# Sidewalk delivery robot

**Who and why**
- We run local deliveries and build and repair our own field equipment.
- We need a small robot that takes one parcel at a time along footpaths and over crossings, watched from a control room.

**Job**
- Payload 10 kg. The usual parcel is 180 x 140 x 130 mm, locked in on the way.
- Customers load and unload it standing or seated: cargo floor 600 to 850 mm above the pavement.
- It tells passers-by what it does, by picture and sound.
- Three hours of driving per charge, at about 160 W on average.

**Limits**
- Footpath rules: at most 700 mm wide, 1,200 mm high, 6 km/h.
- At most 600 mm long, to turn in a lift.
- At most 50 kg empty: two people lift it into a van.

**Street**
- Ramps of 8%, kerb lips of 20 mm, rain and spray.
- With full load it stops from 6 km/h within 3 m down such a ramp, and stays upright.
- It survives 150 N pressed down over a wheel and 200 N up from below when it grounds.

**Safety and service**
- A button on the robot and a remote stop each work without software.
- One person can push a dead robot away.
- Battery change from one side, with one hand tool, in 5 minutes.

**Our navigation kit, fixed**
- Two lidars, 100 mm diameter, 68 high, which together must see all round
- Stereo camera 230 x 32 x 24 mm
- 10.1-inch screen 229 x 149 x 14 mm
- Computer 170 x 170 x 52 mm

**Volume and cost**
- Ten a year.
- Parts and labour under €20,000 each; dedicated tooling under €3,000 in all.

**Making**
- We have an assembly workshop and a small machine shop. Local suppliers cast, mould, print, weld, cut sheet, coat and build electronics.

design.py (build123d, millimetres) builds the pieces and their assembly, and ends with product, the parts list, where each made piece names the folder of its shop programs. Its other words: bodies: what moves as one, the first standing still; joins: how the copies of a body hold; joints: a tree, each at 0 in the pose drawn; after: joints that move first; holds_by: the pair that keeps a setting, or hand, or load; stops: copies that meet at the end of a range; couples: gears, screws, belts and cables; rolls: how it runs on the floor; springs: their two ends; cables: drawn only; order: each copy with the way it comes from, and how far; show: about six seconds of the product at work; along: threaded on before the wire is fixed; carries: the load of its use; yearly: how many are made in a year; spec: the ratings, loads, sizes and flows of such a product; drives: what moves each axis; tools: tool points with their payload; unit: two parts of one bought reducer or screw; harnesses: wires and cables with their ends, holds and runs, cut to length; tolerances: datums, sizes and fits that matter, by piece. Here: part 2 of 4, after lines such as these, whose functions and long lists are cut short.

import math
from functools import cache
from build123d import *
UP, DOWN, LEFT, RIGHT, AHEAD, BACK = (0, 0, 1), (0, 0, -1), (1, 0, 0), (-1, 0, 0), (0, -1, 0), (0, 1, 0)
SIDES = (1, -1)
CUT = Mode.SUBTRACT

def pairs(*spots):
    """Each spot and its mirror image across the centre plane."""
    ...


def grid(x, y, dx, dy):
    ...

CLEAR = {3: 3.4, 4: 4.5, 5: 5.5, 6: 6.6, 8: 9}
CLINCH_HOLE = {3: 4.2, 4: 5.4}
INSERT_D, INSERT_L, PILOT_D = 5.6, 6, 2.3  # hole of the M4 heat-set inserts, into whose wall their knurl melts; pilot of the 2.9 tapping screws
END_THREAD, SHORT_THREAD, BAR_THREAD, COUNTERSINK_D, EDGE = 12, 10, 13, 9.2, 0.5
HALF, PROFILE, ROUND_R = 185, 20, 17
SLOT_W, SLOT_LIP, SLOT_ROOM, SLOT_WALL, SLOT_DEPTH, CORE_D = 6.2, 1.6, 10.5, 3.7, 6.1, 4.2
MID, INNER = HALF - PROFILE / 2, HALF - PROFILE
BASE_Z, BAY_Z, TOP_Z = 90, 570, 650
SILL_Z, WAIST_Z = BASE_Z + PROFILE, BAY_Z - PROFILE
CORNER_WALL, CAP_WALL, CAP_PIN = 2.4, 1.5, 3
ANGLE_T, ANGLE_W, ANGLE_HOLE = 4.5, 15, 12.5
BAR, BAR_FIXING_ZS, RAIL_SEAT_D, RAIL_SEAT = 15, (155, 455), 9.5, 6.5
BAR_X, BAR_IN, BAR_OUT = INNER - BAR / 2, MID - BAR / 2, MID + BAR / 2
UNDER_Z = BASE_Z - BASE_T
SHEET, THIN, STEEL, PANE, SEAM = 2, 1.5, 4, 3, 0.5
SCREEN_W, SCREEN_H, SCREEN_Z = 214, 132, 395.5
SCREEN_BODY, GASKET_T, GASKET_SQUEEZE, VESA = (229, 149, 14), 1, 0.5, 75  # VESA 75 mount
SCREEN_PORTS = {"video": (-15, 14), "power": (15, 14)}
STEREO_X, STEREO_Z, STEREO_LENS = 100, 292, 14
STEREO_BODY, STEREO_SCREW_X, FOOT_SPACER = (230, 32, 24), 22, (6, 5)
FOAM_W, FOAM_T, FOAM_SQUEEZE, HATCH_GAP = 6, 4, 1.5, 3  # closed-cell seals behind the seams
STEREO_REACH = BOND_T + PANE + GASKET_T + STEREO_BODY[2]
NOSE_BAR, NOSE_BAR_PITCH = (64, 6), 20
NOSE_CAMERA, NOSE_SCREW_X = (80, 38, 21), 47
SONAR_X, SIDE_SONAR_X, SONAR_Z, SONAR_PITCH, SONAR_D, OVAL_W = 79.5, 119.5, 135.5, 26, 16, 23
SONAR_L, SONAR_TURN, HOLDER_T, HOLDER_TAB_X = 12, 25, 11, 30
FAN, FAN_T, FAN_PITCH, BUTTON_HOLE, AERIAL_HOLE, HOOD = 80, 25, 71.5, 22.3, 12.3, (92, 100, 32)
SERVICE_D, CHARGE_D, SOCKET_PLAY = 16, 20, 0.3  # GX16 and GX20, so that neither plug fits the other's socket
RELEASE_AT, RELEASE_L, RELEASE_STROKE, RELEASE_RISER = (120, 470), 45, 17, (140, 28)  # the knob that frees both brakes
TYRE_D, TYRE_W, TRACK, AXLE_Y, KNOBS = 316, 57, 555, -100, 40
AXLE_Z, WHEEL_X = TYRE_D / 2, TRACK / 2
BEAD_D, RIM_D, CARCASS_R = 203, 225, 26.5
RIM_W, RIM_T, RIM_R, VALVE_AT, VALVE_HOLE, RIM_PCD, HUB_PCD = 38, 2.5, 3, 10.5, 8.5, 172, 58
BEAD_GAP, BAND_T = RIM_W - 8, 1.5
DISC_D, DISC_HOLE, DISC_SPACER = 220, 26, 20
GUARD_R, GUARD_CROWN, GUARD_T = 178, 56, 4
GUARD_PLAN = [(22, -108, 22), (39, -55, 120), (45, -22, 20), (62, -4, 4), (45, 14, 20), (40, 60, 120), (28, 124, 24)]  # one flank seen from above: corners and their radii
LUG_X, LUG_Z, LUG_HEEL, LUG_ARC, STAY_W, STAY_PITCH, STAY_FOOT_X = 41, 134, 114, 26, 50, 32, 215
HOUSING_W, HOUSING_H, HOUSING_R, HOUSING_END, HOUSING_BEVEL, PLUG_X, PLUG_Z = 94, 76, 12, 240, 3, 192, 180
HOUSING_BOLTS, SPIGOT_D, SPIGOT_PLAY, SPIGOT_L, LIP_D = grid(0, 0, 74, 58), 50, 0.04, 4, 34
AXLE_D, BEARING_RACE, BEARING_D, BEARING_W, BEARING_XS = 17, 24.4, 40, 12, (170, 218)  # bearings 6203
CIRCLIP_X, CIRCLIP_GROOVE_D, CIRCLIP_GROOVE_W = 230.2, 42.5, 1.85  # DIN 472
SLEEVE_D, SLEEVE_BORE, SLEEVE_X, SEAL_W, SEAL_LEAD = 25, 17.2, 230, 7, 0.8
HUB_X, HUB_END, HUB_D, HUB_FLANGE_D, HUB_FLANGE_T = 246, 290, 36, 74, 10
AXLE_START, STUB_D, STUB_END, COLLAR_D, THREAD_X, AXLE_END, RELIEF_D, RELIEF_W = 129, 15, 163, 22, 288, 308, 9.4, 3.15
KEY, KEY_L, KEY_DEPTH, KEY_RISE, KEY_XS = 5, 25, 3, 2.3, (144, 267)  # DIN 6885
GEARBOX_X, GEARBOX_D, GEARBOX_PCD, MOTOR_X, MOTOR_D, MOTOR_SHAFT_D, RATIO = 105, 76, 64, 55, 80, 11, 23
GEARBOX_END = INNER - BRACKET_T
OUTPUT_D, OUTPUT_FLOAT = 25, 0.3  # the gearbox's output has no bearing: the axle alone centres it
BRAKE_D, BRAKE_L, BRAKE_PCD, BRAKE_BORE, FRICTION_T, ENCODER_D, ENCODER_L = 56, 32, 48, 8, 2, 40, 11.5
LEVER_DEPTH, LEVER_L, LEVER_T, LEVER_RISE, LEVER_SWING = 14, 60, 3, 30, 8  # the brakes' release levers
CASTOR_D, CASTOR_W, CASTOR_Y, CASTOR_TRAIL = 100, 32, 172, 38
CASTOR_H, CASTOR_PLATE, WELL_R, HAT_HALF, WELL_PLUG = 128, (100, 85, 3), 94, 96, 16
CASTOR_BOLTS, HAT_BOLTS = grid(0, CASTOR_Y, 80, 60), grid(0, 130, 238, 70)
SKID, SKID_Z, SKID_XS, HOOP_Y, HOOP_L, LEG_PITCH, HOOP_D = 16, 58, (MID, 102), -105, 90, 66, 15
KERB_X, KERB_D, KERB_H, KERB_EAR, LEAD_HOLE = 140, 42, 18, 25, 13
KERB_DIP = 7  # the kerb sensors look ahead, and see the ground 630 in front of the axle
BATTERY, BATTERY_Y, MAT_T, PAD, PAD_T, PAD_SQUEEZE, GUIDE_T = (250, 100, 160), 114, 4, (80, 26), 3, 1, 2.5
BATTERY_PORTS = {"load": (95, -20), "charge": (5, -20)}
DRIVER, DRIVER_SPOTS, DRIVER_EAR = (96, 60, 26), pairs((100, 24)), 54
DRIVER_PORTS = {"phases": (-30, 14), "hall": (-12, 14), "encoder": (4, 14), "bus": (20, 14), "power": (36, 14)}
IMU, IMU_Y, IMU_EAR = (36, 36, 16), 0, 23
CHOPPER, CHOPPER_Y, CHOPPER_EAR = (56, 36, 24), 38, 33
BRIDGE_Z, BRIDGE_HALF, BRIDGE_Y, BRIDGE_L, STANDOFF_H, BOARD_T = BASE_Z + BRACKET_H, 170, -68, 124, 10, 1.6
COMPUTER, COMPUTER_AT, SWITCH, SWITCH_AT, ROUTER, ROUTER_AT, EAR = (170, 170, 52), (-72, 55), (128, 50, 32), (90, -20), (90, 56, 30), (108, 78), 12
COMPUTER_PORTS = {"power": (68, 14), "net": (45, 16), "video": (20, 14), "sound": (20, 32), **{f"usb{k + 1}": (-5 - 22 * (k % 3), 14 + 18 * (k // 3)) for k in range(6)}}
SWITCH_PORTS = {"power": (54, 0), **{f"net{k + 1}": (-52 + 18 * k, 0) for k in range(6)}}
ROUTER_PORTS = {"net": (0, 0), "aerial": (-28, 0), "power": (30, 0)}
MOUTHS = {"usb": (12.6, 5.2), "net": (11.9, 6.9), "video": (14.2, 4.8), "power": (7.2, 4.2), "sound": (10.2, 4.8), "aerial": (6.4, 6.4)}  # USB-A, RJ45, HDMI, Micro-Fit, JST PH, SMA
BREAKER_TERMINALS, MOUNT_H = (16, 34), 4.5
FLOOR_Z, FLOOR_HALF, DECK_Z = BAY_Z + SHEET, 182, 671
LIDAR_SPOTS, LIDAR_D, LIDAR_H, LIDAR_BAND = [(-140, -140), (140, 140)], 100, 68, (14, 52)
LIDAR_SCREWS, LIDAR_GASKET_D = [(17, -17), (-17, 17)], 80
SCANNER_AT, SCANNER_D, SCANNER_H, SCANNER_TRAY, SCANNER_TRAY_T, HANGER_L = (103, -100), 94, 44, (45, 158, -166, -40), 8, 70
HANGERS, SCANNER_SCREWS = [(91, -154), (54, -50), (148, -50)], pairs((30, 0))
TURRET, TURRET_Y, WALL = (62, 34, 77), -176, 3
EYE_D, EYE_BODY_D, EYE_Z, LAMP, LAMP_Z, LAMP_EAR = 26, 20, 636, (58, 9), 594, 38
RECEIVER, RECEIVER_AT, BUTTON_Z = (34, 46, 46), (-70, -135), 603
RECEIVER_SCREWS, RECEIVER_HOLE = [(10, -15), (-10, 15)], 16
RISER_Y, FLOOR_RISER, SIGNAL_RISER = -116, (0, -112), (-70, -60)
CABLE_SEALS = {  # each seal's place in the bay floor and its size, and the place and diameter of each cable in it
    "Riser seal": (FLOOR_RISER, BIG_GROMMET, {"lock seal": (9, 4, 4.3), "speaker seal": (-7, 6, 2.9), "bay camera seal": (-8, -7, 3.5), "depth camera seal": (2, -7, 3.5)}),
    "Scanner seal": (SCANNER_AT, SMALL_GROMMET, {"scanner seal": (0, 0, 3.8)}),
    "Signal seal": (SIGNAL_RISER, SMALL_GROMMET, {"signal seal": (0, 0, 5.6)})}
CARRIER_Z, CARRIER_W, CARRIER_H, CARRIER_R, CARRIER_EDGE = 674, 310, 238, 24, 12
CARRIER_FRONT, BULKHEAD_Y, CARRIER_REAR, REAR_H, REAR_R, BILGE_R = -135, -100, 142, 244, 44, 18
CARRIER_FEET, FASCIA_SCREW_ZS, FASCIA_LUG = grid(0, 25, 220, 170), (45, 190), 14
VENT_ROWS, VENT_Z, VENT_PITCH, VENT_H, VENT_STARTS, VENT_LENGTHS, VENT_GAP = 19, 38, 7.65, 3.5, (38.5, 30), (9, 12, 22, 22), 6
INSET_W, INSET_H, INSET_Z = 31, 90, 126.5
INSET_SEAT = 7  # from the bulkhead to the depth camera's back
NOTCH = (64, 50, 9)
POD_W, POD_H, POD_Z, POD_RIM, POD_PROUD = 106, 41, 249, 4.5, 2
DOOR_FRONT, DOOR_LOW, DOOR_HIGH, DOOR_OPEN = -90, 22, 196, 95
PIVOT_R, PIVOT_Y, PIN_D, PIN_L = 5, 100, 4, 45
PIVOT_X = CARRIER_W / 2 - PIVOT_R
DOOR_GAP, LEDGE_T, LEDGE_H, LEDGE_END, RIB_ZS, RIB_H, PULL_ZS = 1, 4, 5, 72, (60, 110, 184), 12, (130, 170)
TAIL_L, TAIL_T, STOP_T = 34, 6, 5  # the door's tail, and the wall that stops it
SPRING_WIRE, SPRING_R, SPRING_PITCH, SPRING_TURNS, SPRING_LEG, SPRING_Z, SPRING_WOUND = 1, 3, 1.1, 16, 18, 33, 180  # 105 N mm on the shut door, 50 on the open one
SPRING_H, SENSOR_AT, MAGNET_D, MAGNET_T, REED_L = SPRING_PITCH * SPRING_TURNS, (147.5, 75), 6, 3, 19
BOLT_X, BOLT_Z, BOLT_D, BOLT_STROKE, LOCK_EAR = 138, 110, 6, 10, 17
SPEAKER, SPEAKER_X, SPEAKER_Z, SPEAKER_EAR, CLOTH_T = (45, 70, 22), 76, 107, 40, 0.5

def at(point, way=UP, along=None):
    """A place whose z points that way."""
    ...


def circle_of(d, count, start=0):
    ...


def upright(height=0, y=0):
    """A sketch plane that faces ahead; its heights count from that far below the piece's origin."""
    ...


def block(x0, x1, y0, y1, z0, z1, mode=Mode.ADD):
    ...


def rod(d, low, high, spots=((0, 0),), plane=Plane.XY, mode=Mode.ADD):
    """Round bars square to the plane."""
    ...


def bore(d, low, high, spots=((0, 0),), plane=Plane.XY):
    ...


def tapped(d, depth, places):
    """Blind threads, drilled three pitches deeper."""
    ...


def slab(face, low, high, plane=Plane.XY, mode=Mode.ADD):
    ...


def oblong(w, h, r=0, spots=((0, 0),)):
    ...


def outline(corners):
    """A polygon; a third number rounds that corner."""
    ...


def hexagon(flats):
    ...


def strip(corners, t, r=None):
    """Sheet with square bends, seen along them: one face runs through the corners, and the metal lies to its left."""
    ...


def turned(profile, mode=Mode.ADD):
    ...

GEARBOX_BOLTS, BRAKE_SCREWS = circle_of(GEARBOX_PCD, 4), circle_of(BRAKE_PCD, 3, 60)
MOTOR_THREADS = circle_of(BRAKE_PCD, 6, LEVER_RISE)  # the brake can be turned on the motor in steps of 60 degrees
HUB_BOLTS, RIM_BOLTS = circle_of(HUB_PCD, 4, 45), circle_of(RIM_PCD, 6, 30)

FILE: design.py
def rim_half(valves):
    """The web's hollow face lies on z = 0."""
    flange = RIM_W / 2 - RIM_T
    with BuildPart() as rim:
        revolve(Plane.XZ * strip([(HUB_D / 2, -RIM_T), (BEAD_D / 2, -RIM_T), (BEAD_D / 2, flange), (RIM_D / 2, flange)], RIM_T, RIM_R), axis=Axis.Z)
        bore(CLEAR[6], -RIM_T, 0, HUB_BOLTS)
        bore(CLEAR[5], -RIM_T, 0, RIM_BOLTS)
        for z in valves:
            bore(VALVE_HOLE, RIM_PCD / 2, RIM_D / 2, [(0, z - RIM_T)], Plane.YZ)
    return rim.part


def make_rim_half():
    return rim_half([VALVE_AT])


def make_outer_rim_half():
    return rim_half([])


def make_wheel_disc():
    with BuildPart() as disc:
        rod(DISC_D, 0, THIN)
        bore(DISC_HOLE, 0, THIN)
        bore(CLEAR[5], 0, THIN, RIM_BOLTS[::2])
    return disc.part


def mudguard(side):
    """About the axle at the wheel's middle. Its flanks fall at 45 degrees; the lug hangs on the side toward the body."""
    half, apex, skin = GUARD_CROWN + 10, GUARD_R + GUARD_CROWN * (math.sqrt(2) - 1), GUARD_T * math.sqrt(2)
    section = outline([(-half, apex - half), (0, apex, GUARD_CROWN), (half, apex - half), (half, apex - half - skin), (0, apex - skin, GUARD_CROWN - GUARD_T), (-half, apex - half - skin)])
    plan, back = outline([*GUARD_PLAN, *[(-x, *rest) for x, *rest in GUARD_PLAN[::-1]]]), LUG_X - INSERT_L
    lug = outline([(-side * x, z) for x, z in ((LUG_X, LUG_HEEL), (back, LUG_HEEL), (back, apex - back - 16), (back - 10, apex - back + 2), (back, apex - back - 2), (LUG_X, apex - LUG_X - 2))])
    with BuildPart() as guard:
        revolve(upright().rotated((60, 0, 0)) * section, Axis((0, 0, 0), RIGHT), 120)
        slab(plan, 0, GUARD_R + 1, mode=Mode.INTERSECT)
        revolve(upright().rotated((LUG_ARC / 2, 0, 0)) * lug, Axis((0, 0, 0), RIGHT), LUG_ARC)
        bore(INSERT_D, -side * LUG_X, -side * back, pairs((STAY_PITCH / 2, LUG_Z)), Plane.YZ)
    return guard.part


def make_left_mudguard():
    return mudguard(1)


def make_right_mudguard():
    return mudguard(-1)


def make_mudguard_stay():
    out, rise = WHEEL_X - LUG_X - STAY_FOOT_X, LUG_Z - HOUSING_H / 2
    with BuildPart() as stay:
        slab(strip([(-9, 0), (out, 0), (out, rise + 8)], STEEL), -STAY_W / 2, STAY_W / 2, upright())
        bore(CLEAR[5], 0, STEEL, [(0, s * STAY_PITCH / 2) for s in SIDES])
        bore(CLEAR[4], 0, out, pairs((STAY_PITCH / 2, rise)), Plane.YZ)
    return stay.part


SKID_L, SKID_END_R = HOOP_L + SKID + 2, 6
SKID_SEAT, SKID_HEAD_SEAT = 5.5, 3  # from the skid's axis to the seats of bars and legs, and to those of the screw heads


def make_guard_skid():
    """Runs along z; the bars meet it from -x and the legs from +y."""
    with BuildPart() as skid:
        rod(SKID, -SKID_L / 2, SKID_L / 2)
        fillet(skid.edges().filter_by(GeomType.CIRCLE), SKID_END_R)
        for pitch, plane in ((HOOP_L, Plane.YZ), (LEG_PITCH, upright())):
            spots = [(0, s * pitch / 2) for s in SIDES]
            bore(SKID, -SKID, -SKID_SEAT, spots, plane)
            bore(CLEAR[5], -SKID, SKID, spots, plane)
            bore(RAIL_SEAT_D, SKID_HEAD_SEAT, SKID, spots, plane)
    return skid.part


HOOP_BAR_L, LEG_L = SKID_XS[0] - SKID_XS[1] - 2 * SKID_SEAT, UNDER_Z - SKID_Z - SKID_SEAT


def make_guard_bar():
    with BuildPart() as bar:
        rod(HOOP_D, 0, HOOP_BAR_L)
        chamfer(bar.edges().filter_by(GeomType.CIRCLE), EDGE)
        tapped(5, BAR_THREAD, [at((0, 0, 0), DOWN), at((0, 0, HOOP_BAR_L))])
    return bar.part


def make_guard_leg():
    with BuildPart() as leg:
        rod(HOOP_D, 0, LEG_L)
        chamfer(leg.edges().filter_by(GeomType.CIRCLE), EDGE)
        bore(CLEAR[5], 0, LEG_L)
    return leg.part


# ---------------------------------------------------------------- Carrier
def carrier_section(height, shoulder, wall=0):
    half = CARRIER_W / 2 - wall
    return outline([(-half, wall, BILGE_R - wall), (half, wall, BILGE_R - wall), (half, height - wall, shoulder - wall), (-half, height - wall, shoulder - wall)])


def carrier_body(wall):
    """The shoulders grow rounder toward the rear."""
    tail = CARRIER_REAR - CARRIER_EDGE - 8
    with BuildPart() as body:
        slab(carrier_section(REAR_H, REAR_R, wall), wall - CARRIER_REAR, -tail, upright())
        fillet(body.faces().sort_by(Axis.Y)[-1].edges(), CARRIER_EDGE - wall)
        loft([upright(y=BULKHEAD_Y + wall) * carrier_section(CARRIER_H, CARRIER_R, wall), upright(y=tail) * carrier_section(REAR_H, REAR_R, wall)], ruled=True)
    return body.part


SPEAKER_SCREWS = grid(0, SPEAKER_Z, 2 * SPEAKER_X, 2 * SPEAKER_EAR)
LOCK_SCREWS = [(BOLT_X, BOLT_Z + s * LOCK_EAR) for s in SIDES]
INSET_SCREWS, POD_SCREWS = [(0, INSET_Z + s * 22.5) for s in SIDES], pairs((28, POD_Z + 4))
LUG_H, RUNNERS = 10, pairs((25, 20), (75, 20))  # the runners stand on the deck and carry the floor


def hinge_box():
    """Walls off the corner in which the door's tail swings; the open door stops on its front wall."""
    room, opened = carrier_body(WALL / 2), Plane(Pos(PIVOT_X, PIVOT_Y) * Rot(0, 0, DOOR_OPEN))
    front, reach = -PIVOT_R - STOP_T, TAIL_L + 2
    with BuildPart() as walls:
        slab(outline([(front, 12), (-PIVOT_R, 12), (-PIVOT_R, reach), (50, reach), (50, reach + WALL), (front, reach + WALL, 3)]), 0, REAR_H, opened)
        add(room, mode=Mode.INTERSECT)
    return walls.part


def make_carrier_shell():
    skin, room, walls, side = carrier_body(0), carrier_body(WALL), hinge_box(), CARRIER_W / 2
    bulkhead, pivot = upright(y=BULKHEAD_Y), [(PIVOT_X, PIVOT_Y)]
    seat, tip, leg_z = side - WALL, BULKHEAD_Y - FASCIA_LUG, SPRING_Z + SPRING_H
    with BuildPart() as shell:
        add(skin)
        add(room, mode=CUT)
        add(walls)
        block(side - 10, side + 1, DOOR_FRONT, PIVOT_Y + PIVOT_R + DOOR_GAP, DOOR_LOW, DOOR_HIGH, CUT)
        for z, way in ((DOOR_LOW, -1), (DOOR_HIGH, 1)):
            block(side - 12, side - 1.2, BULKHEAD_Y + 1, CARRIER_REAR - CARRIER_EDGE, z, z + LUG_H * way)  # sill and lintel
            block(side - 12, side - 7, PIVOT_Y, CARRIER_REAR - 2.5, z, z + LUG_H * way)
            block(PIVOT_X - TAIL_L, side - 7, PIVOT_Y - 2 * PIVOT_R, PIVOT_Y + 2 * PIVOT_R, z, z + LUG_H * way)  # ties the pin's lug to the stop
            block(side - WALL - LEDGE_T, side - WALL, DOOR_FRONT, LEDGE_END, z, z - LEDGE_H * way)  # the door shuts on these ledges
        block(side - 12, side - 1.2, BULKHEAD_Y + 1, DOOR_FRONT, DOOR_LOW, DOOR_HIGH)  # jamb
        bore(PIN_D + 0.2, 0, REAR_H, pivot)
        block(PIVOT_X, PIVOT_X + SPRING_R + SPRING_WIRE / 2, PIVOT_Y, PIVOT_Y + SPRING_LEG + 2, leg_z - SPRING_WIRE, leg_z + SPRING_WIRE, CUT)  # seat of the spring's leg
        rod(20, DECK_Z - CARRIER_Z, INSERT_L + 2, CARRIER_FEET)
        slab(oblong(4, 200, 4, RUNNERS), DECK_Z - CARRIER_Z, 1)
        bore(INSERT_D, DECK_Z - CARRIER_Z, INSERT_L - 1, CARRIER_FEET)
        rod(8, -12, -1, SPEAKER_SCREWS + LOCK_SCREWS, bulkhead)
        bore(PILOT_D, -9, 0, SPEAKER_SCREWS + LOCK_SCREWS, bulkhead)
        for s in SIDES:  # the front is screwed to these lugs from outside
            for z in FASCIA_SCREW_ZS:
                slab(outline([(s * x, y) for x, y in ((seat, BULKHEAD_Y + 1), (seat, tip + 1), (seat - 1, tip), (seat - 10, tip), (seat - 14, BULKHEAD_Y + 1))]), z - FASCIA_LUG / 2, z + FASCIA_LUG / 2)
            bore(INSERT_D, s * seat, s * (seat - INSERT_L - 2), [(BULKHEAD_Y - FASCIA_LUG / 2, z) for z in FASCIA_SCREW_ZS], Plane.YZ)
        bore(BOLT_D + 1, -WALL, 0, [(BOLT_X, BOLT_Z)], bulkhead)
        bore(MAGNET_D + 0.2, BULKHEAD_Y - DOOR_FRONT, 0, [SENSOR_AT], bulkhead)
    return shell.part


def make_carrier_front():
    """Its open back lies on y = 0."""
    deep, face, pod = BULKHEAD_Y - CARRIER_FRONT, upright(), [(0, POD_Z)]
    with BuildPart() as room:
        slab(carrier_section(CARRIER_H, CARRIER_R, WALL), 0, deep - WALL, face)
        fillet(room.faces().sort_by(Axis.Y)[0].edges(), CARRIER_EDGE - WALL)
    with BuildPart() as front:
        slab(carrier_section(CARRIER_H, CARRIER_R), 0, deep, face)
        fillet(front.faces().sort_by(Axis.Y)[0].edges(), CARRIER_EDGE)
        add(room.part, mode=CUT)
        slab(oblong(POD_W, POD_H, 15, pod), 0, deep + POD_PROUD, face)
        fillet(front.faces().sort_by(Axis.Y)[0].edges(), 1.5)
        slab(oblong(POD_W - 2 * POD_RIM, POD_H - 2 * POD_RIM, 11, pod), WALL, deep + POD_PROUD, face, CUT)
        bore(CLEAR[3], 0, WALL, POD_SCREWS, face)
        slab(oblong(16, 10, 3, [(0, POD_Z + 2)]), 0, WALL, face, CUT)
        slab(outline([(-NOTCH[0], 0), (NOTCH[0], 0), (NOTCH[1], NOTCH[2], 8), (-NOTCH[1], NOTCH[2], 8)]), 0, deep, face, CUT)
        bore(CLEAR[4] + 0.3, -CARRIER_W, CARRIER_W, [(-FASCIA_LUG / 2, z) for z in FASCIA_SCREW_ZS], Plane.YZ)
        for k, length in enumerate(VENT_LENGTHS):
            middle = sum(VENT_LENGTHS[:k]) + k * VENT_GAP + length / 2
            slots = pairs(*[(VENT_STARTS[row % 2] + middle, VENT_Z + row * VENT_PITCH) for row in range(VENT_ROWS)])
            slab(oblong(length, VENT_H, VENT_H, slots), deep - WALL, deep, face, CUT)
        slab(oblong(INSET_W + 4, INSET_H + 4, 3, [(0, INSET_Z)]), INSET_SEAT - WALL, deep - 1, face)  # the depth camera's pocket
        slab(oblong(INSET_W, INSET_H, 1, [(0, INSET_Z)]), INSET_SEAT, deep, face, CUT)
        slab(oblong(20, 10, 0, [(0, INSET_Z - INSET_H / 2)]), INSET_SEAT, deep - 3 * WALL, face, CUT)  # its plug passes here
        bore(CLEAR[3], 0, INSET_SEAT, INSET_SCREWS, face)
    return front.part


def make_speaker_cloth():
    with BuildPart() as cloth:
        slab(oblong(100, 150, 3), -CLOTH_T, 0, upright())
    return cloth.part


def make_carrier_door():
    """Its pivot is the z axis; z counts from the sill. The spring swings it open until its tail meets the hinge box."""
    top, front = DOOR_HIGH - DOOR_LOW - DOOR_GAP, DOOR_FRONT + DOOR_GAP - PIVOT_Y
    eye, eye_z, inside, stile = BOLT_X - PIVOT_X, BOLT_Z - DOOR_LOW, PIVOT_R - WALL, front + 4
    coil, leg = SPRING_Z - DOOR_LOW, SPRING_LEG + 2
    tail = outline([(-PIVOT_R, 0), (TAIL_T - PIVOT_R, 0), (TAIL_T - PIVOT_R, 12), (TAIL_T / 2 - PIVOT_R, TAIL_L), (-PIVOT_R, TAIL_L)])
    rib = outline([(inside, 0), (inside - 12, 0), (inside - 9, stile), (inside, stile)])
    keeper = outline([(inside, stile), (eye - 6, stile), (eye - 19, front + 11.5), (eye - 19, front + 14), (inside, front + 14)])  # its ramp pushes the bolt back
    with BuildPart() as door:
        block(inside, PIVOT_R, front, 0, DOOR_GAP, top)
        rod(2 * PIVOT_R, DOOR_GAP, top)
        rod(2 * PIVOT_R - 1.5, 0.3, DOOR_GAP)  # it rides on this boss
        block(-PIVOT_R - 1, inside, -PIVOT_R - 1, 4.5, DOOR_GAP, top)
        slab(tail, DOOR_GAP, top)
        for z in RIB_ZS:
            slab(rib, z - DOOR_LOW - RIB_H / 2, z - DOOR_LOW + RIB_H / 2)
        for edge in (0, top + DOOR_GAP):
            bore(PIN_D + 0.5, edge - PIN_L + LUG_H - 2, edge + PIN_L - LUG_H + 2)
        slab(oblong(30, 2 * (SPRING_R + SPRING_WIRE), 30, [(SPRING_R + SPRING_WIRE - 15, 0)]), coil - SPRING_WIRE, coil + SPRING_H + SPRING_WIRE, mode=CUT)  # the spring's pocket
        block(-2 * PIVOT_R, SPRING_R + SPRING_WIRE / 2, -leg, 0, coil - SPRING_WIRE, coil + SPRING_WIRE, CUT)  # one leg seats here
        block(-2 * PIVOT_R, PIVOT_R, -PIVOT_R, leg, coil + SPRING_H - SPRING_WIRE, coil + SPRING_H + SPRING_WIRE, CUT)  # the other swings free here
        block(inside - 9, inside, stile, front + 14, LEDGE_H + DOOR_GAP, top - LEDGE_H)
        bore(MAGNET_D + 0.2, -MAGNET_T, 0, [(SENSOR_AT[0] - PIVOT_X, SENSOR_AT[1])], upright(DOOR_LOW, stile))
        slab(keeper, eye_z - 10, eye_z + 10)
        slab(oblong(BOLT_D + 1.6, BOLT_D + 4, BOLT_D, [(eye, eye_z)]), -front - 14, -front, upright(), CUT)
        low, high = (z - DOOR_LOW for z in PULL_ZS)
        block(inside - 14, inside, front + 12, front + 48, low - 2, high + 2)  # a pocket, in which a finger hooks behind the skin
        block(inside - 12, inside, front + 14, front + 46, low, high, CUT)
        block(inside, PIVOT_R, front + 25, front + 46, low, high, CUT)
    return door.part


SPRING_TIPS = [(SPRING_R, -SPRING_LEG, 0), (SPRING_R, SPRING_LEG, SPRING_H)]  # on the door, and on the shell


def make_door_spring():
    """A torsion spring round the lower pin; shutting the door winds it up."""
    with BuildLine() as path:
        coils = Helix(SPRING_PITCH, SPRING_H, SPRING_R)
        Line(SPRING_TIPS[0], coils @ 0)
        Line(coils @ 1, SPRING_TIPS[1])
    with BuildPart() as spring:
        with BuildSketch(Plane(SPRING_TIPS[0], z_dir=BACK)):
            Circle(SPRING_WIRE / 2)
        sweep(path=path.wire(), is_frenet=True)
    return spring.part


# ---------------------------------------------------------------- Standard parts
HEX_KEY = {3: 2.5, 4: 3, 5: 4, 6: 5, 8: 6}
BUTTON_HEAD = {3: (5.7, 1.65, 2), 4: (7.6, 2.2, 2.5), 5: (9.5, 2.75, 3), 6: (10.5, 3.3, 4), 8: (14, 4.4, 5)}
CAP_HEAD = {3: 5.5, 4: 7, 5: 8.5, 6: 10}
LOCKNUT = {5: (8, 4.7, 6.2), 6: (10, 5.2, 7), 8: (13, 6.8, 9.2), 12: (18, 10.8, 14.4)}
WASHER = {5: (10, 5.3, 1), 12: (24, 13, 2.5)}
CLINCH_BODY = {3: (6.3, 1.5), 4: (7.9, 2)}


@cache
def make_screw(name):
    """By its standard's name; the head bears on z = 0."""
    standard, size = name.split()
    d, length = map(float, size.lstrip("M").split("x"))
    shank = [(0, -length), (0.38 * d, -length), (d / 2, 0.12 * d - length)]
    with BuildPart() as screw:
        if standard == "ISO4762":
            r = CAP_HEAD[d] / 2
            turned([*shank, (d / 2, 0), (r, 0), (r, 0.9 * d), (0.9 * r, d), (0, d)])
            slab(hexagon(HEX_KEY[d]), 0.45 * d, d, mode=CUT)
        elif standard == "ISO7380":
            head, h, key = BUTTON_HEAD[d]
            turned([*shank, (d / 2, 0), (head / 2, 0), (head / 2, 0.15 * h), (0.4 * head, 0.62 * h), (0.22 * head, h), (0, h)])
            slab(hexagon(key), 0.3 * h, h, mode=CUT)
        elif standard == "ISO10642":
            turned([*shank, (d / 2, -0.62 * d), (1.12 * d, 0), (0, 0)])
            slab(hexagon(BUTTON_HEAD[d][2]), -0.44 * d, 0, mode=CUT)
        else:
            turned([(0, -length), (0.1 * d, -length), (d / 2, 0.8 * d - length), (d / 2, 0), (0.95 * d, 0), (0.95 * d, 0.48 * d), (0.62 * d, 0.83 * d), (0, 0.83 * d)])
            for w, h in ((d, 0.2 * d), (0.2 * d, d)):
                slab(oblong(w, h), 0.38 * d, d, mode=CUT)
    return screw.part


def make_locknut(d):
    flats, body, height = LOCKNUT[d]
    with BuildPart() as nut:
        slab(hexagon(flats), 0, body)
        turned([(0, body), (0.47 * flats, body), (0.4 * flats, height), (0, height)])
        bore(d, 0, height)
    return nut.part


def make_dome_nut():
    with BuildPart() as nut:
        slab(hexagon(10), 0, 4.8)
        turned([(0, 4.8), (4.75, 4.8), (4.75, 12, 4.5), (0, 12)])
        bore(6, 0, 7.2)
    return nut.part


def make_hex_part(flats, d, length):
    """A panel nut, or a spacer that is tapped right through."""
    with BuildPart() as part:
        slab(hexagon(flats), 0, length)
        bore(d, 0, length)
    return part.part


def make_ring(outer, inner, low, high):
    with BuildPart() as ring:
        rod(outer, low, high)
        bore(inner, low, high)
    return ring.part


def make_dowel(d, length, bevel=None):
    with BuildPart() as pin:
        rod(d, 0, length)
        chamfer(pin.edges().filter_by(GeomType.CIRCLE), bevel or d / 10)
    return pin.part


@cache
def make_clinch_nut(d):
    with BuildPart() as nut:
        rod(CLINCH_BODY[d][0], 0, CLINCH_BODY[d][1])
        rod(CLINCH_HOLE[d], -0.9, 0)
        bore(d, -1, 3)
    return nut.part


@cache
def make_slot_nut(d, sprung=False):
    """Bears on the lips at z = 0; the slot runs along x. A sprung ball on the slot's floor keeps it where it is put."""
    with BuildPart() as nut:
        slab(outline([(-5, 0), (-5, -2.1), (-4, -3.1), (4, -3.1), (5, -2.1), (5, 0), (2.9, 0), (2.9, 1.3), (-2.9, 1.3), (-2.9, 0)]), *((-4, 8) if sprung else (-2.9, 2.9)), Plane.YZ)
        bore(d, -4, 2)
        if sprung:
            with Locations((5.5, 0, SLOT_LIP - SLOT_DEPTH + 1.75)):
                Sphere(1.75)
    return nut.part


def make_security_screw(d, length):
    plain = make_screw(f"ISO7380 M{d:g}x{length:g}")
    with BuildPart() as screw:
        add(plain)
        rod(d / 4, 0, BUTTON_HEAD[d][1])
    return screw.part


def make_key(width, length):
    """Lies along z, its underside on y = 0."""
    with BuildPart() as key:
        slab(oblong(width, length, width), -width, 0, upright())
    return key.part


def make_circlip():
    with BuildPart() as clip:
        rod(CIRCLIP_GROOVE_D, 0, 1.75)
        bore(35.7, 0, 1.75, [(0, -0.5)])
        rod(5.8, 0, 1.75, pairs((6.4, -16.8)))
        block(-3.5, 3.5, -BEARING_D, 0, 0, 1.75, CUT)
        bore(2.5, 0, 1.75, pairs((6.4, -16.8)))
    return clip.part


def make_shaft_seal():
    """The air side lies on z = 0."""
    r, out = SLEEVE_D / 2, BEARING_D / 2
    with BuildPart() as seal:
        turned([(out - 0.5, 0), (out, 0.7), (out, 6.3), (out - 0.5, SEAL_W), (out - 2, SEAL_W), (out - 2, 2), (r + 2.1, 2), (r + 2.4, 6.5), (r + 1.6, 6.5), (r, 5), (r + 1.4, 1.5), (r, 0.7), (r, 0.3), (r + 1.5, 0)])
    return seal.part


@cache
def make_grommet(hole, inner, flange, lip):
    with BuildPart() as grommet:
        turned([(inner / 2, lip, 1), (inner / 2, -SHEET - lip, 1), (flange / 2, -SHEET - lip, 1), (flange / 2, -SHEET), (hole / 2, -SHEET), (hole / 2, 0), (flange / 2, 0), (flange / 2, lip, 1)])
    return grommet.part


def make_cable_seal(name):
    """Slit from its rim to each bore, it is closed round the laid cables and pressed into its hole; drawn without the slits"""
    _, (hole, _, flange, lip), cables = CABLE_SEALS[name]
    with BuildPart() as seal:
        turned([(0, lip), (0, -SHEET - lip), (flange / 2, -SHEET - lip, 1), (flange / 2, -SHEET), (hole / 2, -SHEET), (hole / 2, 0), (hole / 2 + 2, 0), (hole / 2, lip)])
        for x, y, d in cables.values():
            bore(d, -SHEET - lip, lip, [(x, y)])
    return seal.part


def make_hatch_seal():
    """Grips the switch panel's lower edge, which lies on z = 0; drawn into the battery door that squeezes it."""
    with BuildPart() as seal:
        slab(oblong(SHEET + 4, 2 * (HATCH_GAP + FOAM_SQUEEZE), 1.5, [(SHEET / 2, 0)]), BAR - INNER, INNER - BAR, Plane.YZ)
        block(-INNER, INNER, 0, SHEET, 0, PROFILE, CUT)
    return seal.part


def make_tie_mount():
    """The bundle runs along x."""
    with BuildPart() as mount:
        slab(oblong(19, 19, 2), 0, 1.5)
        slab(oblong(9, 6, 1), 0, MOUNT_H)
        block(-2.5, 2.5, -5, 5, 1.5, MOUNT_H - 1.2, CUT)
    return mount.part


def make_angle_bracket():
    """Its legs lie along +x and +z."""
    with BuildPart() as bracket:
        slab(outline([(0, 0), (PROFILE, 0), (PROFILE, ANGLE_T), (ANGLE_T, PROFILE), (0, PROFILE)]), -ANGLE_W / 2, ANGLE_W / 2, upright())
        block(ANGLE_T, PROFILE, 2 - ANGLE_W / 2, ANGLE_W / 2 - 2, ANGLE_T, PROFILE, CUT)
        bore(CLEAR[5], 0, ANGLE_T, [(ANGLE_HOLE, 0)])
        bore(CLEAR[5], 0, ANGLE_T, [(0, ANGLE_HOLE)], Plane.YZ)
    return bracket.part


def ball_corner(start):
    with BuildPart() as corner:
        Box(2 * PROFILE, 2 * PROFILE, 2 * PROFILE)
        fillet(corner.edges(), ROUND_R)
        block(start, PROFILE, start, PROFILE, start, PROFILE, Mode.INTERSECT)
    return corner.part


DIAGONAL = Plane((0, 0, 0), z_dir=(1, 1, 1))


def make_corner_connector():
    ball = ball_corner(0)
    with BuildPart() as corner:
        add(ball)
        block(CORNER_WALL, PROFILE, CORNER_WALL, PROFILE, CORNER_WALL, PROFILE, CUT)
        block(0, 5, 0, 5, 0, 5)
        for plane in (Plane.XY, Plane.YZ, Plane.ZX):
            bore(CLEAR[5], 0, CORNER_WALL, [(PROFILE / 2, PROFILE / 2)], plane)
        bore(CAP_PIN, 3, 10, plane=DIAGONAL)
    return corner.part


def make_corner_cap():
    ball, centre = ball_corner(CORNER_WALL), PROFILE - ROUND_R
    with BuildPart() as cap:
        add(ball)
        with Locations((centre, centre, centre)):
            Sphere(ROUND_R - CAP_WALL, rotation=(0, 0, 225), mode=CUT)
        rod(CAP_PIN, 3.2, centre * math.sqrt(3) + ROUND_R - 1, plane=DIAGONAL)
    return cap.part


# ---------------------------------------------------------------- Gear motor, brake and encoder; z is the place along the axle
def make_gearbox_housing():
    with BuildPart() as housing:
        turned([(8, GEARBOX_X), (GEARBOX_D / 2, GEARBOX_X), (GEARBOX_D / 2, GEARBOX_END), (SPIGOT_D / 2 - 0.02, GEARBOX_END), (SPIGOT_D / 2 - 0.02, GEARBOX_END + 3), (SPIGOT_D / 2 - 1, GEARBOX_END + SPIGOT_L),
                (OUTPUT_D / 2 + OUTPUT_FLOAT, GEARBOX_END + SPIGOT_L), (OUTPUT_D / 2 + OUTPUT_FLOAT, 139), (30, 139), (30, GEARBOX_X + 3), (8, GEARBOX_X + 3)])
        bore(5, GEARBOX_END - 10, GEARBOX_END, GEARBOX_BOLTS)
    return housing.part


def make_gearbox_carrier():
    """Both planet stages and the hollow output shaft, as one body without teeth"""
    with BuildPart() as carrier:
        for low in (GEARBOX_X + 4, GEARBOX_X + 18):
            rod(23, low, low + 11, circle_of(36, 3))
            rod(54, low + 11, low + 14)
        rod(12, GEARBOX_X + 18, AXLE_START - 1)
        rod(OUTPUT_D, GEARBOX_X + 32, GEARBOX_END + SPIGOT_L)
        bore(STUB_D, AXLE_START - 1, INNER)
        block(-KEY / 2, KEY / 2, 0, STUB_D / 2 + KEY_RISE, AXLE_START, INNER, CUT)
    return carrier.part


def make_motor_housing():
    with BuildPart() as housing:
        turned([(MOTOR_SHAFT_D / 2 + 0.05, MOTOR_X), (MOTOR_D / 2 - 1, MOTOR_X), (MOTOR_D / 2, MOTOR_X + 1), (MOTOR_D / 2, GEARBOX_X - 1), (GEARBOX_D / 2, GEARBOX_X),
                (MOTOR_SHAFT_D / 2 + 0.05, GEARBOX_X), (MOTOR_SHAFT_D / 2 + 0.05, GEARBOX_X - 6), (36, GEARBOX_X - 6), (36, MOTOR_X + 11), (MOTOR_SHAFT_D / 2 + 0.05, MOTOR_X + 11)])
        bore(3, MOTOR_X, MOTOR_X + 9, MOTOR_THREADS)
        block(37, MOTOR_D / 2 + 4, -7, 7, MOTOR_X + 14, GEARBOX_X - 6)  # the leads leave here
    return housing.part


def make_motor_stator():
    with BuildPart() as stator:
        rod(72, MOTOR_X + 17, MOTOR_X + 38)
        rod(66, MOTOR_X + 13, MOTOR_X + 42)
        bore(47, MOTOR_X, GEARBOX_X)
        with Locations((0, 0, MOTOR_X + 27)), PolarLocations(27, 12):
            Box(13, 2, 32, mode=CUT)
    return stator.part


BRAKE_KEY, BRAKE_KEY_X, BRAKE_KEY_FLOOR = (2, 10), MOTOR_X - 8, BRAKE_BORE / 2 - 1.2
ENCODER_X = MOTOR_X - BRAKE_L


def make_motor_rotor():
    """The first sun wheel is cut on its shaft."""
    with BuildPart() as rotor:
        rod(MOTOR_SHAFT_D, MOTOR_X, GEARBOX_X + 14)
        rod(BRAKE_BORE, ENCODER_X - 8, MOTOR_X)
        rod(12, GEARBOX_X + 4, GEARBOX_X + 14)
        rod(46, MOTOR_X + 16, MOTOR_X + 39)
        slab(oblong(*BRAKE_KEY, BRAKE_KEY[0], [(0, BRAKE_KEY_X)]), -MOTOR_SHAFT_D, -BRAKE_KEY_FLOOR, upright(), CUT)
    return rotor.part


def make_brake_plate():
    """The disc's steel counter face; it seats on the motor at z = 0."""
    with BuildPart() as plate:
        rod(BRAKE_D, -FRICTION_T, 0)
        bore(18, -FRICTION_T, 0)
        bore(3.2, -FRICTION_T, 0, BRAKE_SCREWS)
    return plate.part


def make_brake_body():
    """Coil body, armature plate, spacer sleeves and the lever's trunnions."""
    with BuildPart() as body:
        rod(BRAKE_D, -BRAKE_L, -9.2)
        chamfer(body.edges().sort_by(Axis.Z)[0], 0.9)
        rod(BRAKE_D - 1, -9, -6.1)
        rod(5.5, -10, -FRICTION_T, BRAKE_SCREWS)
        rod(3, -BRAKE_D / 2 - 6, BRAKE_D / 2 + 6, plane=upright(LEVER_DEPTH))
        bore(18, -BRAKE_L, 0)
        bore(3.2, -BRAKE_L, 0, BRAKE_SCREWS)
    return body.part


def make_brake_lever():
    """A yoke that tilts about y and draws the armature off the disc; the brake's springs return it."""
    inner, outer = BRAKE_D / 2 + 1, BRAKE_D / 2 + 6
    with BuildPart() as lever:
        rod(2 * outer, -LEVER_T / 2, LEVER_T / 2)
        slab(oblong(2 * LEVER_L + 10, 10, 5), -LEVER_T / 2, LEVER_T / 2)
        block(-2 * LEVER_L, 0, -outer, outer, -LEVER_T, LEVER_T, CUT)
        bore(2 * inner, -LEVER_T, LEVER_T)
        for s in SIDES:
            rod(7, s * (BRAKE_D / 2 + 0.1), s * (outer + 0.5), plane=upright())
        bore(3.1, -BRAKE_D, BRAKE_D, plane=upright())
        bore(2.5, -LEVER_T, LEVER_T, [(LEVER_L, 0)])
    return lever.part


def make_brake_disc():
    with BuildPart() as disc:
        rod(41, -6, -FRICTION_T - 0.1)
        rod(16, -14, -6)
        bore(BRAKE_BORE, -14, 0)
        block(-BRAKE_KEY[0] / 2, BRAKE_KEY[0] / 2, 0, BRAKE_BORE / 2 + 1, -14, 0, CUT)
    return disc.part


def make_encoder_body():
    with BuildPart() as body:
        rod(BRAKE_D, -1.5, 0)
        rod(ENCODER_D, -ENCODER_L, 0)
        block(0, ENCODER_D / 2 + 6, -6, 6, -ENCODER_L, 0)
        bore(ENCODER_D - 4, 1.5 - ENCODER_L, -1.5)
        bore(BRAKE_BORE + 1, -1.5, 0)
        bore(CLEAR[3], -1.5, 0, MOTOR_THREADS)
    return body.part


def make_encoder_disc():
    with BuildPart() as disc:
        rod(17, -8, -1.6)
        rod(ENCODER_D - 7, -5, -4)
        bore(BRAKE_BORE, -8, 0)
    return disc.part


# ---------------------------------------------------------------- Tyre and castor
CARCASS_MID = BEAD_D / 2 + CARCASS_R


def make_tyre():
    top, half, step = TYRE_D / 2, TYRE_W / 2, 360 / KNOBS
    crown = [(top - 5, 1), (top, 1), (top, 5), (top - 2.5, 13), (top - 7.5, 11.5)]
    shoulder = [(top - 10, 15), (top - 5, 17), (top - 10, 24), (top - 17, half), (top - 22, half), (top - 22, 23.5), (top - 15, 20)]
    knobs = [Rot(0, 0, step * shift) * Solid.revolve((Plane.XZ * outline([(r, s * z) for r, z in row])).face(), 0.62 * step, Axis.Z)
             for row, s, shift in ((crown, 1, 0.1), (crown, -1, 0.6), (shoulder, 1, 0.6), (shoulder, -1, 0.1))]
    with BuildPart() as tyre:
        with BuildSketch(Plane.XZ):
            with Locations((CARCASS_MID, 0)):
                Circle(CARCASS_R)
            with Locations(*[(BEAD_D / 2, s * RIM_W) for s in SIDES]):
                Rectangle(RIM_D - BEAD_D + 1, RIM_W, mode=CUT)  # room for the rim's flanges
            with Locations((BEAD_D / 2 + 10, 0)):
                RectangleRounded(20, RIM_W, RIM_R + 0.5)
                Rectangle(22, BEAD_GAP, mode=CUT)  # open between the beads
            with Locations((CARCASS_MID, 0)):
                Circle(CARCASS_R - 3, mode=CUT)
        revolve(axis=Axis.Z)
        with PolarLocations(0, KNOBS):
            add(knobs)
    return tyre.part

def make_inner_tube():
    with BuildPart() as tube:
        Torus(CARCASS_MID, CARCASS_R - 3.05)
        rod(7.7, BEAD_D / 2 - 24, BEAD_D / 2 + 9, [(0, -VALVE_AT)], Plane.YZ)
        rod(7.5, -VALVE_AT - 18, -VALVE_AT, [(BEAD_D / 2 - 20, 0)])  # the valve is bent away from the rim, so that a pump fits
        Torus(CARCASS_MID, CARCASS_R - 4.2, mode=CUT)
    return tube.part


def make_rim_band():
    """Lies between the beads, and keeps the tube out of the seam of the rim halves."""
    half = BEAD_GAP / 2 - 0.5
    with BuildPart() as band:
        rod(BEAD_D + 2 * BAND_T, -half, half)
        bore(BEAD_D, -half, half)
        slab(oblong(8, 20, 8, [(0, -VALVE_AT - 6)]), 0, RIM_D, Plane.YZ, CUT)  # the valve passes here
    return band.part


CASTOR_AXLE = Plane((0, CASTOR_TRAIL, CASTOR_D / 2 - CASTOR_H), x_dir=BACK, z_dir=LEFT)


def make_castor_plate():
    t = CASTOR_PLATE[2]
    with BuildPart() as plate:
        slab(oblong(*CASTOR_PLATE[:2], 7.5), -t, 0)
        turned([(0, -t), (23, -t), (29.4, -7.5), (6, -7.5), (6, -15.7), (9, -15.7), (6, -18.7), (0, -18.7)])  # upper race and king pin
        bore(CLEAR[8], -t, 0, [(x, y - CASTOR_Y) for x, y in CASTOR_BOLTS])
    return plate.part


def make_castor_fork():
    drop = CASTOR_D / 2 - CASTOR_H
    with BuildPart() as fork:
        slab(strip([(24.5, -CASTOR_H), (24.5, -13), (-24.5, -13), (-24.5, -CASTOR_H)], 2.5, 3.75), -CASTOR_D, CASTOR_D, upright())
        slab(outline([(32, -13), (-32, -13), (-32, -23), (CASTOR_TRAIL - 5, drop - 13, 12), (CASTOR_TRAIL + 17, drop - 13, 12), (32, -23)]), -30, 30, Plane.YZ, Mode.INTERSECT)
        turned([(0, -13), (32, -13), (29.4, -7.6), (0, -7.6)])  # lower race
        bore(12.2, -20, 0)
        rod(10, -32, 32, plane=CASTOR_AXLE)
        for low in (-31, 24.5):
            slab(hexagon(16), low, low + 6.5, CASTOR_AXLE)
    return fork.part


def make_castor_wheel():
    r, half = CASTOR_D / 2, CASTOR_W / 2
    flank = [(5.1, 21.8), (11, 21.8), (11, 6), (0.66 * r, 6), (0.66 * r, half - 1), (0.76 * r, half - 1), (0.76 * r, half), (r, half, 5)]
    with BuildPart() as wheel:
        turned([*flank, *[(c[0], -c[1], *c[2:]) for c in flank[::-1]]])
    return wheel.part


# ---------------------------------------------------------------- Sensors and screen
def make_lidar_body():
    r, (low, high) = LIDAR_D / 2, LIDAR_BAND
    with BuildPart() as body:
        turned([(0, 0), (r, 0, 2), (r, low), (r - 4, low), (r - 4, high), (r, high), (r, LIDAR_H - 2, 4), (r - 12, LIDAR_H), (0, LIDAR_H)])
        bore(5, 0, 10, LIDAR_SCREWS)
        rod(12, -8, 0)  # cable gland
    return body.part


def make_plane_scanner():
    r = SCANNER_D / 2
    with BuildPart() as body:
        turned([(0, 0), (r, 0), (r, 10), (r - 1, 11), (r - 1, SCANNER_H, 3), (0, SCANNER_H)])
        bore(4, 0, 9.5, SCANNER_SCREWS)
        rod(12, -6, 0)  # cable gland
    return body.part


def make_kerb_sensor():
    r = KERB_D / 2
    with BuildPart() as body:
        turned([(0, 0), (0, -KERB_H), (r - 2, -KERB_H, 3), (r, -6), (r, 0)])
        slab(oblong(2 * KERB_EAR + 8, 8, 4), -3, 0)
        bore(CLEAR[3], -3, 0, pairs((KERB_EAR, 0)))
        slab(oblong(16, 7, 2), 0, 5, Plane(Pos(0, 3 - r, -KERB_H / 2) * Rot(KERB_DIP, 0, 0) * upright().location), CUT)  # its window
    return body.part


def make_sonar():
    """The board's front lies on y = 0."""
    cans = [(0, s * SONAR_PITCH / 2) for s in SIDES]
    with BuildPart() as sonar:
        slab(oblong(20, 45, 1), -BOARD_T, 0, upright())
        rod(SONAR_D, 0, SONAR_L, cans, upright())
        bore(SONAR_D - 3, SONAR_L - 1, SONAR_L, cans, upright())
        slab(oblong(12, 6.4), -BOARD_T - 6, 0, upright())
        slab(oblong(*MOUTHS["sound"]), -BOARD_T - 6, -BOARD_T - 1, upright(), CUT)
    return sonar.part


def make_low_camera():
    """Its ears seat on y = 0."""
    w, h, deep = NOSE_CAMERA
    front = HOLDER_T + SEAM
    with BuildPart() as camera:
        slab(oblong(w, h, 3), front - deep, front, upright())
        slab(oblong(*NOSE_BAR, 3, [(0, s * NOSE_BAR_PITCH / 2) for s in SIDES]), front, front + 3.5, upright())
        slab(oblong(2 * NOSE_SCREW_X + 10, 12, 3), -2, 0, upright())
        bore(CLEAR[3], -2, 0, pairs((NOSE_SCREW_X, 0)), upright())
        slab(oblong(8.6, 2.8, 2, [(-28, 5)]), h / 2 - 6.5, h / 2, mode=CUT)  # USB-C
    return camera.part


def make_stereo_camera():
    """Its back lies on y = 0."""
    w, h, deep = STEREO_BODY
    with BuildPart() as camera:
        slab(oblong(w, h, 8), 0, deep, upright())
        rod(STEREO_LENS, deep, STEREO_REACH + 1, pairs((STEREO_X, 0)), upright())
        bore(STEREO_LENS - 4, STEREO_REACH, STEREO_REACH + 1, pairs((STEREO_X, 0)), upright())
        bore(4, 0, 7, pairs((STEREO_SCREW_X, 0)), upright())
        slab(oblong(8.6, 2.8, 2, [(-75, -8)]), 0, 6.5, upright(), CUT)  # USB-C
    return camera.part


def make_screen():
    """Its back lies on y = 0."""
    with BuildPart() as screen:
        slab(oblong(*SCREEN_BODY[:2], 3), 0, SCREEN_BODY[2], upright())
        bore(4, 0, 7, grid(0, 0, VESA, VESA), upright())
        for name, spot in SCREEN_PORTS.items():
            slab(oblong(*MOUTHS[name], 0, [spot]), 0, 9, upright(), CUT)
    return screen.part


def make_screen_glass():
    with BuildPart() as glass:
        slab(oblong(SCREEN_W - 2 * SEAM, SCREEN_H - 2 * SEAM, 2), 0, 2, upright())
    return glass.part


def make_lens(d, t):
    with BuildPart() as lens:
        rod(d, 0, t, plane=upright())
        fillet(lens.edges().sort_by(Axis.Y)[0], 0.6 * t)
    return lens.part


def make_cover_glass(w, h):
    with BuildPart() as glass:
        slab(oblong(w, h, 2), 0, 1, upright())
    return glass.part


def make_bay_camera():
    """Its bezel seats on y = 0."""
    with BuildPart() as camera:
        rod(EYE_D, 0, 7, plane=upright())
        chamfer(camera.edges().sort_by(Axis.Y)[0], 1)
        rod(EYE_BODY_D, -24, 0, plane=upright())
        bore(EYE_D - 8, 4, 7, plane=upright())
    return camera.part


def make_lamp():
    with BuildPart() as lamp:
        slab(oblong(*LAMP, 4), 0, 4, upright())
        fillet(lamp.faces().sort_by(Axis.Y)[0].edges(), 1.5)
        slab(oblong(LAMP[0] - 6, LAMP[1] - 3), -8, 0, upright())
        slab(oblong(2 * LAMP_EAR + 8, 8, 3), 0, THIN, upright())
        bore(CLEAR[3], 0, THIN, pairs((LAMP_EAR, 0)), upright())
    return lamp.part


def make_receiver():
    with BuildPart() as body:
        slab(oblong(*RECEIVER[:2], 3), 0, RECEIVER[2])
        fillet(body.faces().sort_by(Axis.Z)[-1].edges(), 2)
        bore(4, 0, 7, RECEIVER_SCREWS)
    return body.part


INSET_Y = BULKHEAD_Y - INSET_SEAT
INSET_DEEP, POD_DEEP = INSET_Y - CARRIER_FRONT - 2, BULKHEAD_Y - CARRIER_FRONT + POD_PROUD - WALL - 2


def make_depth_camera():
    """Stands upright; its back lies on y = 0."""
    with BuildPart() as camera:
        slab(oblong(INSET_W - 1, INSET_H - 1, 1), 0, INSET_DEEP, upright())
        bore(3, 0, 7, INSET_SCREWS, upright(INSET_Z))
        slab(oblong(8.6, 2.8, 2, [(0, RISER_Y - INSET_Y)]), -INSET_H / 2, 7 - INSET_H / 2, mode=CUT)  # USB-C
    return camera.part


def make_signal_camera():
    """Reads the traffic lights; its back lies on y = 0."""
    with BuildPart() as camera:
        slab(oblong(POD_W - 2 * POD_RIM - 0.8, POD_H - 2 * POD_RIM - 0.8, 10.6), 0, POD_DEEP, upright())
        slab(oblong(2, 18, 1, pairs((22, 0), (28, 0), (34, 0))), POD_DEEP - 1, POD_DEEP, upright(), CUT)  # microphones
        bore(3, 0, 7, POD_SCREWS, upright(POD_Z))
        slab(oblong(8.6, 2.8, 2, [(0, 2)]), 0, 6.5, upright(), CUT)  # USB-C
    return camera.part


def make_speaker():
    w, h, deep = SPEAKER
    with BuildPart() as speaker:
        slab(oblong(w, h, 4), 0, deep, upright())
        slab(oblong(w - 10, h - 10, w), deep - 3, deep, upright(), CUT)
        slab(oblong(10, 2 * SPEAKER_EAR + 10, 5), 0, 2, upright())
        bore(CLEAR[3], 0, 2, [(0, s * SPEAKER_EAR) for s in SIDES], upright())
    return speaker.part


def make_lock_body():
    with BuildPart() as lock:
        slab(oblong(20, 24, 2), 0, 28, upright())
        slab(oblong(10, 2 * LOCK_EAR + 9, 4), 0, 2, upright())
        bore(BOLT_D + 0.1, 0, 16 + BOLT_STROKE, plane=upright())
        bore(BOLT_D + 3.2, 12, 16 + BOLT_STROKE, plane=upright())
        block(0, 10, -16 - BOLT_STROKE, -12, -1.6, 1.6, CUT)
        bore(CLEAR[3], 0, 2, [(0, s * LOCK_EAR) for s in SIDES], upright())
    return lock.part


def make_lock_bolt():
    with BuildPart() as bolt:
        rod(BOLT_D, -20.5, 16, plane=upright())
        chamfer(bolt.edges().sort_by(Axis.Y)[-1], 1)
        rod(BOLT_D + 3, 12, 16, plane=upright())
        rod(3, 0, 13, [(-14, 0)], Plane.YZ)  # with the carrier's front off, a finger draws the bolt by this pin
    return bolt.part


def make_parcel():
    with BuildPart() as parcel:
        slab(oblong(180, 140, 2), 0, 130)
    return parcel.part


# ---------------------------------------------------------------- Battery, electronics and rear controls
def make_battery():
    with BuildPart() as pack:
        slab(oblong(*BATTERY[:2], 6), 0, BATTERY[2])
        chamfer(pack.faces().sort_by(Axis.Z)[-1].edges(), 2)
        for w, reach, mode in ((108, 13, Mode.ADD), (100, 10, CUT)):  # the handle that it is drawn out by
            block(-w / 2, w / 2, BATTERY[1] / 2, BATTERY[1] / 2 + reach, BATTERY[2] - 60, BATTERY[2] - 44, mode)
        for name, mouth in (("load", (15.8, 8.5)), ("charge", (10.5, 5.5))):  # XT60, XT30
            slab(oblong(*mouth, 0, [BATTERY_PORTS[name]]), BATTERY[2] - 8, BATTERY[2], mode=CUT)
            rod(mouth[1] / 2, BATTERY[2] - 8, BATTERY[2] - 1, [(BATTERY_PORTS[name][0] + s * 0.23 * mouth[0], BATTERY_PORTS[name][1]) for s in SIDES])
    return pack.part


def make_brake_chopper():
    with BuildPart() as chopper:
        slab(oblong(*CHOPPER[:2], 3), 0, CHOPPER[2])
        slab(oblong(2 * CHOPPER_EAR + 10, 14, 3), 0, 3)
        bore(CLEAR[3], 0, 3, pairs((CHOPPER_EAR, 0)))
    return chopper.part


def make_motor_driver():
    w, deep, h = DRIVER
    mouths = {"phases": (5.8, 12), "hall": (4.8, 12.2), "encoder": (4.5, 9.1), "bus": (4.8, 14.2), "power": (5.5, 10.5)}  # MR30, JST PH, GH, PH, XT30
    with BuildPart() as driver:
        slab(oblong(2 * DRIVER_EAR + 12, deep, 3), 0, 3)
        slab(oblong(w, deep, 3), 3, h)
        slab(oblong(3, 26, 0, [(x, -17) for x in range(-40, 41, 8)]), h - 6, h, mode=CUT)
        bore(CLEAR[4], 0, 3, pairs((DRIVER_EAR, 0)))
        for name, spot in DRIVER_PORTS.items():
            slab(oblong(*mouths[name], 0, [spot]), h - 6, h, mode=CUT)
    return driver.part


def make_inertial_unit():
    with BuildPart() as unit:
        slab(oblong(*IMU[:2], 3), 0, IMU[2])
        slab(oblong(2 * IMU_EAR + 10, 12, 3), 0, 3)
        bore(CLEAR[3], 0, 3, pairs((IMU_EAR, 0)))
        slab(oblong(*MOUTHS["sound"]), IMU[2] - 5, IMU[2], mode=CUT)
    return unit.part


def make_computer():
    w, deep, h = COMPUTER
    with BuildPart() as computer:
        slab(oblong(w, deep, 4), 0, h)
        slab(oblong(w - 30, deep + 2 * EAR, 3), 0, 2)
        slab(oblong(6, deep, 0, [(x, 0) for x in range(-70, 71, 10)]), h - 9, h, mode=CUT)  # cooling fins
        bore(CLEAR[4], 0, 2, grid(0, 0, 120, deep + EAR))
        for name, spot in COMPUTER_PORTS.items():
            slab(oblong(*MOUTHS[name.rstrip("123456")], 0, [spot]), -13, 0, upright(y=-deep / 2), CUT)
    return computer.part


def network_box(size, ports):
    w, deep, h = size
    with BuildPart() as unit:
        slab(oblong(w, deep, 3), 0, h)
        slab(oblong(30, deep + 2 * EAR, 3), 0, 2)
        bore(CLEAR[4], 0, 2, [(0, s * (deep + EAR) / 2) for s in SIDES])
        for name, spot in ports.items():
            slab(oblong(*MOUTHS[name.rstrip("123456")], 0, [spot]), h - 13, h, mode=CUT)
    return unit.part


def make_network_switch():
    return network_box(SWITCH, SWITCH_PORTS)


def make_router():
    return network_box(ROUTER, ROUTER_PORTS)


# The rear controls have the panel's outer face at z = 0.
def make_stop_body():
    with BuildPart() as body:
        turned([(0, -13), (11, -13), (11, 0), (14.75, 0), (14.75, 11, 1.2), (9.1, 11), (9.1, 5), (0, 5)])
    return body.part


def make_stop_head():
    with BuildPart() as head:
        turned([(0, 10), (9, 10), (9, 20), (20, 20, 1.5), (20, 39, 9.5), (0, 39)])
    return head.part


def make_stop_contacts():
    with BuildPart() as contacts:
        slab(oblong(29.5, 29.5, 2), -19, -9)
        slab(oblong(9.7, 38, 0, pairs((5, 0))), -47, -19)
        bore(22, -13, -9)
        slab(oblong(4.5, 12, 0, grid(0, 0, 10, 38)), -41.25, -36.75, mode=CUT)  # screw terminals
    return contacts.part


def make_breaker_body():
    with BuildPart() as body:
        slab(oblong(36, 44, 3), -42, -SHEET)
        rod(22, -SHEET, 8)
        bore(10.1, -SHEET, 8)
        for deep in BREAKER_TERMINALS:
            slab(oblong(6.5, 16, 0, pairs((9, -22))), -deep - 3.25, 3.25 - deep, mode=CUT)
    return body.part


def make_breaker_knob():
    with BuildPart() as knob:
        rod(10, -SHEET, 8.1)
        rod(20, 8.1, 12)
        slab(oblong(6, 19, 2), 12, 24)
    return knob.part


def make_release_body():
    with BuildPart() as body:
        turned([(0, -RELEASE_L), (10, -RELEASE_L), (10, -13), (11, -13), (11, 0), (14.75, 0), (14.75, 5, 1.2), (3.05, 5), (3.05, 4 - RELEASE_L), (0, 4 - RELEASE_L)])
        bore(2, -RELEASE_L, 0)
    return body.part


def make_release_knob():
    """Pulled out and given a quarter turn, it stays out."""
    with BuildPart() as knob:
        turned([(0, 5 - RELEASE_L), (3, 5 - RELEASE_L), (3, 5.1), (6, 5.1), (6, 20, 3), (16, 20, 2), (16, 28, 3), (0, 28)])
    return knob.part


def socket_shell(d):
    with BuildPart() as shell:
        rod(d, -SHEET - 7.5, 9.5)
        rod(d + 3, -SHEET - 2.5, -SHEET)
        bore(d - 2.8, 0, 9.5)
    return shell.part


def make_service_socket():
    shell = socket_shell(SERVICE_D)
    with BuildPart() as socket:
        add(shell)
        rod(2, 0, 7, circle_of(7.6, 4, 45))
    return socket.part


def make_charge_socket():
    """Its two contacts lie sunk in the insulator."""
    shell = socket_shell(CHARGE_D)
    with BuildPart() as socket:
        add(shell)
        rod(CHARGE_D - 6, 0, 9)
        bore(2.6, 0, 9, pairs((3.5, 0)))
    return socket.part


def make_socket_cap(d):
    """Drawn tighter than the thread that it grips."""
    inner, outer = d / 2 - 0.2, d / 2 + 1.5
    with BuildPart() as cap:
        turned([(inner, 3), (outer, 3), (outer, 11.5, 1), (0, 11.5), (0, 9.5), (inner, 9.5)])
    return cap.part


def make_aerial():
    with BuildPart() as aerial:
        turned([(0, -12), (6, -12), (6, 0), (23, 0), (21, 15, 6), (0, 15)])
    return aerial.part


def make_fan_frame():
    """The outlet lies on z = 0."""
    with BuildPart() as frame:
        slab(oblong(FAN, FAN, 4), -FAN_T, 0)
        bore(FAN - 3.6, -FAN_T, 0)
        rod(35, -3, 0)
        for w, h in ((FAN - 2, 3), (3, FAN - 2)):
            slab(oblong(w, h), -3, 0)
        rod(8, -18, 0)
        bore(CLEAR[4], -FAN_T, 0, grid(0, 0, FAN_PITCH, FAN_PITCH))
    return frame.part


def make_fan_rotor():
    with BuildPart() as rotor:
        rod(35, 1 - FAN_T, -3.1)
        with Locations((0, 0, -14)), PolarLocations(26, 7):
            Box(20, 20, 1.2, rotation=(45, 0, 0))
        bore(8.1, -18.1, 0)
    return rotor.part


# ---------------------------------------------------------------- Places; the robot's left side comes first
CORNERS = [Rot(0, 0, angle) for angle in (0, 90, 180, 270)]
DRIVES = [at((0, AXLE_Y, AXLE_Z), (s, 0, 0), (0, s, 0)) for s in SIDES]
MOTORS = [at((0, AXLE_Y, AXLE_Z), (s, 0, 0), BACK) for s in SIDES]  # the leads leave to the rear
BRAKES = [motor * Rot(0, 0, s * LEVER_RISE) for s, motor in zip(SIDES, MOTORS)]  # both levers point up to the rear
FLIP = Rot(180, 0, 0)
RAIL_Z, WAIST_RAIL_Z, TOP_RAIL_Z = (z + PROFILE / 2 for z in (BASE_Z, WAIST_Z, TOP_Z))
BOARD_Z, HOLDER_Y, STEREO_Y = BRIDGE_Z + STANDOFF_H, HOLDER_T - BAR_OUT, STEREO_REACH - BAR_OUT
SCREEN_Y, STAY_Z = GASKET_T + SCREEN_BODY[2] - BAR_OUT, AXLE_Z + HOUSING_H / 2
RIM_IN, RIM_OUT = WHEEL_X - RIM_T, WHEEL_X + RIM_T


def level(z, spots=((0, 0),), way=UP, along=LEFT):
    """Places at one height."""
    return [at((x, y, z), way, along) for x, y in spots]


def standing(y, spots, way=UP, along=LEFT):
    """Places at one depth."""
    return [at((x, y, z), way, along) for x, z in spots]


def on_carrier(y, spots, way=UP):
    return standing(y, [(x, CARRIER_Z + z) for x, z in spots], way)
